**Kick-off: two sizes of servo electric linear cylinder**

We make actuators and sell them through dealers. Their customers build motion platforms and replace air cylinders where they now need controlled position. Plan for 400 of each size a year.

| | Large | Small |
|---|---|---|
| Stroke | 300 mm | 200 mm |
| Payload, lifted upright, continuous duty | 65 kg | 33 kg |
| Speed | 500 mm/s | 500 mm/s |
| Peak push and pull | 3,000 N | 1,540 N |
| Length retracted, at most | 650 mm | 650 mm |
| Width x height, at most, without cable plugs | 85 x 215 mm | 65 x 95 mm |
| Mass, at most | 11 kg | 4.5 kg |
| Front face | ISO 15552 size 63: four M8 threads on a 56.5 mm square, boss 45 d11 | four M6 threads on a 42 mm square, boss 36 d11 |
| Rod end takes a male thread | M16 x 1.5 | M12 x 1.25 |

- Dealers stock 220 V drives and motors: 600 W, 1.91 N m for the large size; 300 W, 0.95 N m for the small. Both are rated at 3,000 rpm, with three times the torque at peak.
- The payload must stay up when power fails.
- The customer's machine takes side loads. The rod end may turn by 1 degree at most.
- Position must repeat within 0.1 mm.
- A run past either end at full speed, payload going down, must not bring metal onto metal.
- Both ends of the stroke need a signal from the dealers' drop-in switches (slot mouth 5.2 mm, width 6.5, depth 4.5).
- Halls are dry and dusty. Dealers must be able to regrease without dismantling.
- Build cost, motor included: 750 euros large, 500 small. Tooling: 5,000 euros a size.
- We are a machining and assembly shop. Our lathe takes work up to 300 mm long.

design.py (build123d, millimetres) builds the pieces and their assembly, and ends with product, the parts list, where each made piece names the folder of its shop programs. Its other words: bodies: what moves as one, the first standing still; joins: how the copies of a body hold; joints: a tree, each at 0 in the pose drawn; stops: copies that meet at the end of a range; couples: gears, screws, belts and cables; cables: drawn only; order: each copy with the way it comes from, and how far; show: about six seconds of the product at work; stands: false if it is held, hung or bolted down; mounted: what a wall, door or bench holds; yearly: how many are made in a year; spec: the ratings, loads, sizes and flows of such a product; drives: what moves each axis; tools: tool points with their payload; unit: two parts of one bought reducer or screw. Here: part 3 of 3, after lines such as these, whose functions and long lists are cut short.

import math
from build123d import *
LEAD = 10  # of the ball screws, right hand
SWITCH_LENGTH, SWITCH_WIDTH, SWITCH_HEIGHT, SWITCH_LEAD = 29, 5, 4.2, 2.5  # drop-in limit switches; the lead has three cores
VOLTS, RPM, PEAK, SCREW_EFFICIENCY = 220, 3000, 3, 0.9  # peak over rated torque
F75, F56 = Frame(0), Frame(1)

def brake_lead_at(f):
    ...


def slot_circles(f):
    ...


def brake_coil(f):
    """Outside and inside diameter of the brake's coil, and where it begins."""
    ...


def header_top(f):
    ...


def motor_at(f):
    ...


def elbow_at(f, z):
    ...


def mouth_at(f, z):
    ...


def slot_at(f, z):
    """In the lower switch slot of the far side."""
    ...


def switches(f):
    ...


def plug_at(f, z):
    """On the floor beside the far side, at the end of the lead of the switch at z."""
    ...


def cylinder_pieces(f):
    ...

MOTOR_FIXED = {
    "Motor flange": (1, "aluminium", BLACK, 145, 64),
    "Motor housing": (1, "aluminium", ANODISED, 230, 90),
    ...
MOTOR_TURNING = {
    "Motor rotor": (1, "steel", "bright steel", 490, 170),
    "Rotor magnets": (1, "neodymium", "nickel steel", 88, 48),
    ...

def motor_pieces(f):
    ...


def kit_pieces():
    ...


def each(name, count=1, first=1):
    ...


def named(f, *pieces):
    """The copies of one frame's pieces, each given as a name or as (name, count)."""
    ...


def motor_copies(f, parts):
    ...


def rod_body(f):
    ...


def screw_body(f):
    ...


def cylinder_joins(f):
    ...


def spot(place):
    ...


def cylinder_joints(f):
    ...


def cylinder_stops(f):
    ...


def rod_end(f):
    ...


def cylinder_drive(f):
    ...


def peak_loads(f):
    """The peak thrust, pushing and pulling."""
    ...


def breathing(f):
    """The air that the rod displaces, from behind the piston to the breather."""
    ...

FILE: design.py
def cylinder_cables(f):
    def cable(d, finish, *points):
        return {"d": d, "finish": finish, "through": [["frame", spot(place), way] for place, way in points]}

    def from_insert(z, aside):
        """Out of a connector's insert and down its elbow, so far toward the motor's rear."""
        shift = Pos(aside * rearward[0], 0, 0)
        return [(shift * mouth_at(f, z), FAR), (shift * elbow_at(f, z) * Pos(0, -0.4 * f.elbow, f.elbow_height), FAR), (shift * elbow_at(f, z) * Pos(0, 0, f.elbow_height - 0.4 * f.elbow), DOWN)]

    def in_motor(y, z):
        return motor_at(f) * Pos(0, y, z)

    def switch_lead(z):
        """Out of the switch's rear end, through the slot's mouth and down to the plug."""
        start = slot_at(f, z + SWITCH_LENGTH / 2) * Pos(0, 0, -SWITCH_HEIGHT / 2)
        return cable(SWITCH_LEAD, "black rubber", (start, REAR), (Pos(6 * SWITCH_LEAD, 2.5 * SWITCH_LEAD) * start, [1, 1, 0]), (plug_at(f, z), REAR))

    rearward = FRONT if f is F75 else REAR
    power, brake, bend = -1 - f.power_lead / 2, 1.5 + f.thin_lead, 4 * f.thin_lead
    return [
        cable(f.power_lead, "orange plastic", *from_insert(f.power_at, power), (in_motor(slot_circles(f)[1] / 2 + 1, f.power_at + power), DOWN)),
        cable(f.thin_lead, "red plastic", *from_insert(f.power_at, brake), (in_motor(brake_lead_at(f) + bend, f.power_at + brake), DOWN),
              (in_motor(brake_lead_at(f), f.power_at + brake + bend), rearward), (in_motor(brake_lead_at(f), brake_coil(f)[2]), rearward)),
        cable(f.power_lead - 0.5, "grey plastic", *from_insert(f.signal_at, 0), (in_motor(header_top(f), f.signal_at), DOWN)),
        *[switch_lead(z) for z in switches(f)],
    ]


FRONT, REAR, UP, DOWN, NEAR, FAR = [-1, 0, 0], [1, 0, 0], [0, 0, 1], [0, 0, -1], [0, -1, 0], [0, 1, 0]


def put(what, way, travel):
    return {"put": what if isinstance(what, list) else [what], "from": way, "travel": travel}


def cylinder_steps(f):
    """Cap, bearing block and carriage are built aside, then go into the barrel."""
    n, length = f.width, f.block_end + 100

    def one(name, copy=1):
        return [f"{name} {n}-{copy}"]

    cap = [{"put": one("Front cap")}, put(one("Rod bush"), REAR, 60), put(one("Front stop ring"), REAR, 15),
           put(one("Wiper"), FRONT, 15), put(one("O-ring"), REAR, 15), put(one("Breather"), UP, 15)]
    retainer = [{"put": one("Bearing retainer")}, put(one("Shaft seal"), REAR, 10)]
    block = [{"put": one("Bearing block")}, put(one("Rear stop ring"), FRONT, 20), put(one("O-ring", 2), FRONT, 25),
             *[put(one("Thrust bearing outer ring", k) + one("Thrust bearing inner ring", k), REAR, 45) for k in (1, 2)],
             put(f"@retainer {n}", REAR, 25), put(named(f, ("Retainer screw", 4)), REAR, 25)]
    piston = [{"put": one("Piston")}, put(one("Magnet ring"), REAR, 25), put(one("Guide strip"), FRONT, 40), put(one("Guide strip", 2), REAR, 10),
              *[put(one(name, k), way, 20) for k, way in ((1, UP), (2, DOWN)) for name in ("Anti-rotation block", "Block screw")]]
    carriage = [{"put": named(f, "Ball screw", "Ball nut", ("Nut wiper", 2))}, put(one("Grease nipple"), NEAR, 15),
                put(f"@piston {n}", FRONT, length), put(named(f, ("Nut screw", 6)), REAR, 30),
                put(one("Tip support"), FRONT, 25), put(one("Circlip"), FRONT, 10), put(one("Rod"), FRONT, length), put(one("Rod lock screw"), UP, 20),
                put(f"@block {n}", REAR, 120), put(one("Spacer"), REAR, 70), put(one("Locknut"), REAR, 50), put(one("Locknut screw"), UP, 15)]
    return [
        put(one("Barrel"), UP, 100),
        {"group": f"piston {n}", "steps": piston}, {"group": f"retainer {n}", "steps": retainer},
        {"group": f"block {n}", "steps": block}, {"group": f"carriage {n}", "steps": carriage},
        put(f"@carriage {n}", REAR, length), put(each(f"Sleeve screw {n}", 4, 5), REAR, 70),
        {"group": f"cap {n}", "steps": cap}, put(f"@cap {n}", FRONT, 100), put(each(f"Sleeve screw {n}", 4), FRONT, 70),
        put(one("Rod fitting"), FRONT, 30), put(one("Side plug"), NEAR, 15),
        put(named(f, ("Limit switch", 2)), FAR, 15), put(named(f, ("Switch screw", 2)), FAR, 20), put(named(f, ("Switch plug", 2)), FAR, 20),
    ]


FOLDED_STEPS = [
    put("Motor plate-1", REAR, 60), put(each("Plate screw", 4), REAR, 30),
    put("Nut plate-1", REAR, 15), put("Eccentric-1", REAR, 15), put("Eccentric screw-1", REAR, 25),  # clamped at its lowest, the nut plate waits for the motor's screws
    {"group": "motor 75", "steps": [{"put": motor_copies(F75, MOTOR_FIXED | MOTOR_TURNING)}, put("Motor key-1", UP, 15), put("Motor pulley-1", REAR, 40),
                                    put("Pulley screw-3", UP, 15), put("Pulley screw-4", FAR, 15)]},
    put("@motor 75", FRONT, 50), put(each("Motor screw 75", 4), FRONT, 30),
    put("Screw key-1", UP, 15), put("Screw pulley-1", REAR, 40), put("Pulley screw-1", UP, 15), put("Pulley screw-2", NEAR, 15),
    # The belt is hooked over the motor's pulley and pushed onto the screw's. With the five screws eased, the eccentric lifts the motor
    # until each span has 160 N; its screw is locked, and the motor's are tightened last
    {"put": ["Belt-1"], "in_place": "wound"},
    put("Belt cover-1", REAR, 45), put(each("Rear bolt", 4), REAR, 70), put(each("Cover screw", 2), REAR, 50),
    put("Warning sign-1", NEAR, 15), put(each("Sign screw", 2), NEAR, 15),
]
# Each hub is clamped in the open, against its shaft's shoulder or end; the motor then plugs in. The access hole serves to retighten its hub
INLINE_STEPS = [
    put("Coupling hub-1", REAR, 25), put("Clamp screw-1", UP, 20), put("Coupling spider-1", REAR, 25),
    put("Coupling housing-1", REAR, 60), put(each("Housing screw", 4), REAR, 60), put("Adapter flange-1", REAR, 15), put(each("Flange screw", 4), REAR, 25),
    {"group": "motor 56", "steps": [{"put": motor_copies(F56, MOTOR_FIXED | MOTOR_TURNING)}, put("Motor hub-1", FRONT, 20), put("Clamp screw-2", UP, 20)]},
    put("@motor 56", REAR, 45), put(each("Motor screw 56", 4), REAR, 25), put("Access plug-1", UP, 15),
]

product = {
    "name": "Servo electric rod cylinders, folded (frame 75) and inline (frame 56)",
    "yearly": 400,
    "pieces": cylinder_pieces(F75) | motor_pieces(F75) | cylinder_pieces(F56) | motor_pieces(F56) | kit_pieces(),
    "bodies": {
        "frame": ["Barrel 75-1", "Barrel 56-1"],
        "rod 75": rod_body(F75),
        "screw 75": [*screw_body(F75), "Screw key-1", "Screw pulley-1", *each("Pulley screw", 2)],
        "rotor 75": [*motor_copies(F75, MOTOR_TURNING), "Motor key-1", "Motor pulley-1", *each("Pulley screw", 2, 3)],
        "rod 56": rod_body(F56),
        "screw 56": [*screw_body(F56), "Coupling hub-1", "Motor hub-1", "Coupling spider-1", *each("Clamp screw", 2), *motor_copies(F56, MOTOR_TURNING)],
    },
    "joins": [*cylinder_joins(F75), *cylinder_joins(F56), ["Access plug-1", "Coupling housing-1", "press"],
              ["Coupling hub-1", "Ball screw 56-1", "clamp"], ["Motor hub-1", "Motor rotor 56-1", "clamp"]],
    "joints": [*cylinder_joints(F75), {"name": "rotor 75", "type": "hinge", "on": "frame", "moves": "rotor 75", "at": spot(motor_at(F75)), "axis": REAR}, *cylinder_joints(F56)],
    "stops": cylinder_stops(F75) + cylinder_stops(F56),
    "couples": [
        *[{"follows": f"screw {f.width}", "drive": f"stroke {f.width}", "ratio": 360 / LEAD, "between": named(f, "Ball screw", "Ball nut"), "unit": True} for f in (F75, F56)],
        {"follows": "rotor 75", "drive": "screw 75", "between": ["Motor pulley-1", "Screw pulley-1"], "belt": "Belt-1"},
    ],
    "drives": [cylinder_drive(F75), cylinder_drive(F56)],
    "tools": [{"on": f"Rod fitting {f.width}-1", "at": rod_end(f), "payload_kg": kg} for f, kg in ((F75, 65), (F56, 33))],  # lifted upright with about three quarters of the rated thrust
    # Supply, from the servo drive in its own cabinet, for each cylinder:
    #   220 V three-phase PWM, 3.5 A rated and 10.5 A peak (frame 56: 2 and 6 A), with earth: power connector (14 A), four-core lead, winding and housing
    #   24 V DC 0.3 A from the drive's brake output: power connector, two-core lead, brake coil
    #   5 V DC 0.15 A, the serial data pair and the thermistor's pair: encoder connector, lead, encoder board
    #   24 V DC 0.1 A to two inputs of the drive: M8 plugs, leads, end and home switches. A switch that trips brakes the axis at peak torque
    #   The cabinet holds the fuses and the braking resistor; its two-channel stop button takes the torque off and lets the brake close.
    "cables": cylinder_cables(F75) + cylinder_cables(F56),
    "order": cylinder_steps(F56) + INLINE_STEPS + cylinder_steps(F75) + FOLDED_STEPS,
    "show": [
        {"move": {"stroke 75": F75.stroke, "stroke 56": F56.stroke}, "seconds": 1.6},
        {"move": {"stroke 75": F75.stroke / 3, "stroke 56": F56.stroke / 4}, "seconds": 1.2},
        {"move": {"stroke 75": 0.8 * F75.stroke, "stroke 56": 0}, "seconds": 1},
        {"move": {"stroke 75": F75.stroke / 2, "stroke 56": 0.8 * F56.stroke}, "seconds": 1},
        {"move": {"stroke 75": 0, "stroke 56": 0}, "seconds": 1.2},
    ],
    "stands": False,  # each cylinder is bolted to its machine by the tapped heads in its front face
    "mounted": ["Front cap 75-1", "Front cap 56-1"],
    "spec": {
        "grams": 13300,  # an estimate: 9.5 kg for frame 75 and 3.8 kg for frame 56
        "volts": VOLTS,
        "watts": F75.watts + F56.watts,
        "loads": peak_loads(F75) + peak_loads(F56),
        "flows": [breathing(F75), breathing(F56)],
        "mates": [[f"Rod fitting {f.width}-1", f"M{f.eye}x{f.eye_pitch}"] for f in (F75, F56)] + [["Front cap 75-1", f"holes {F75.bolt_square}"]],
    },
}
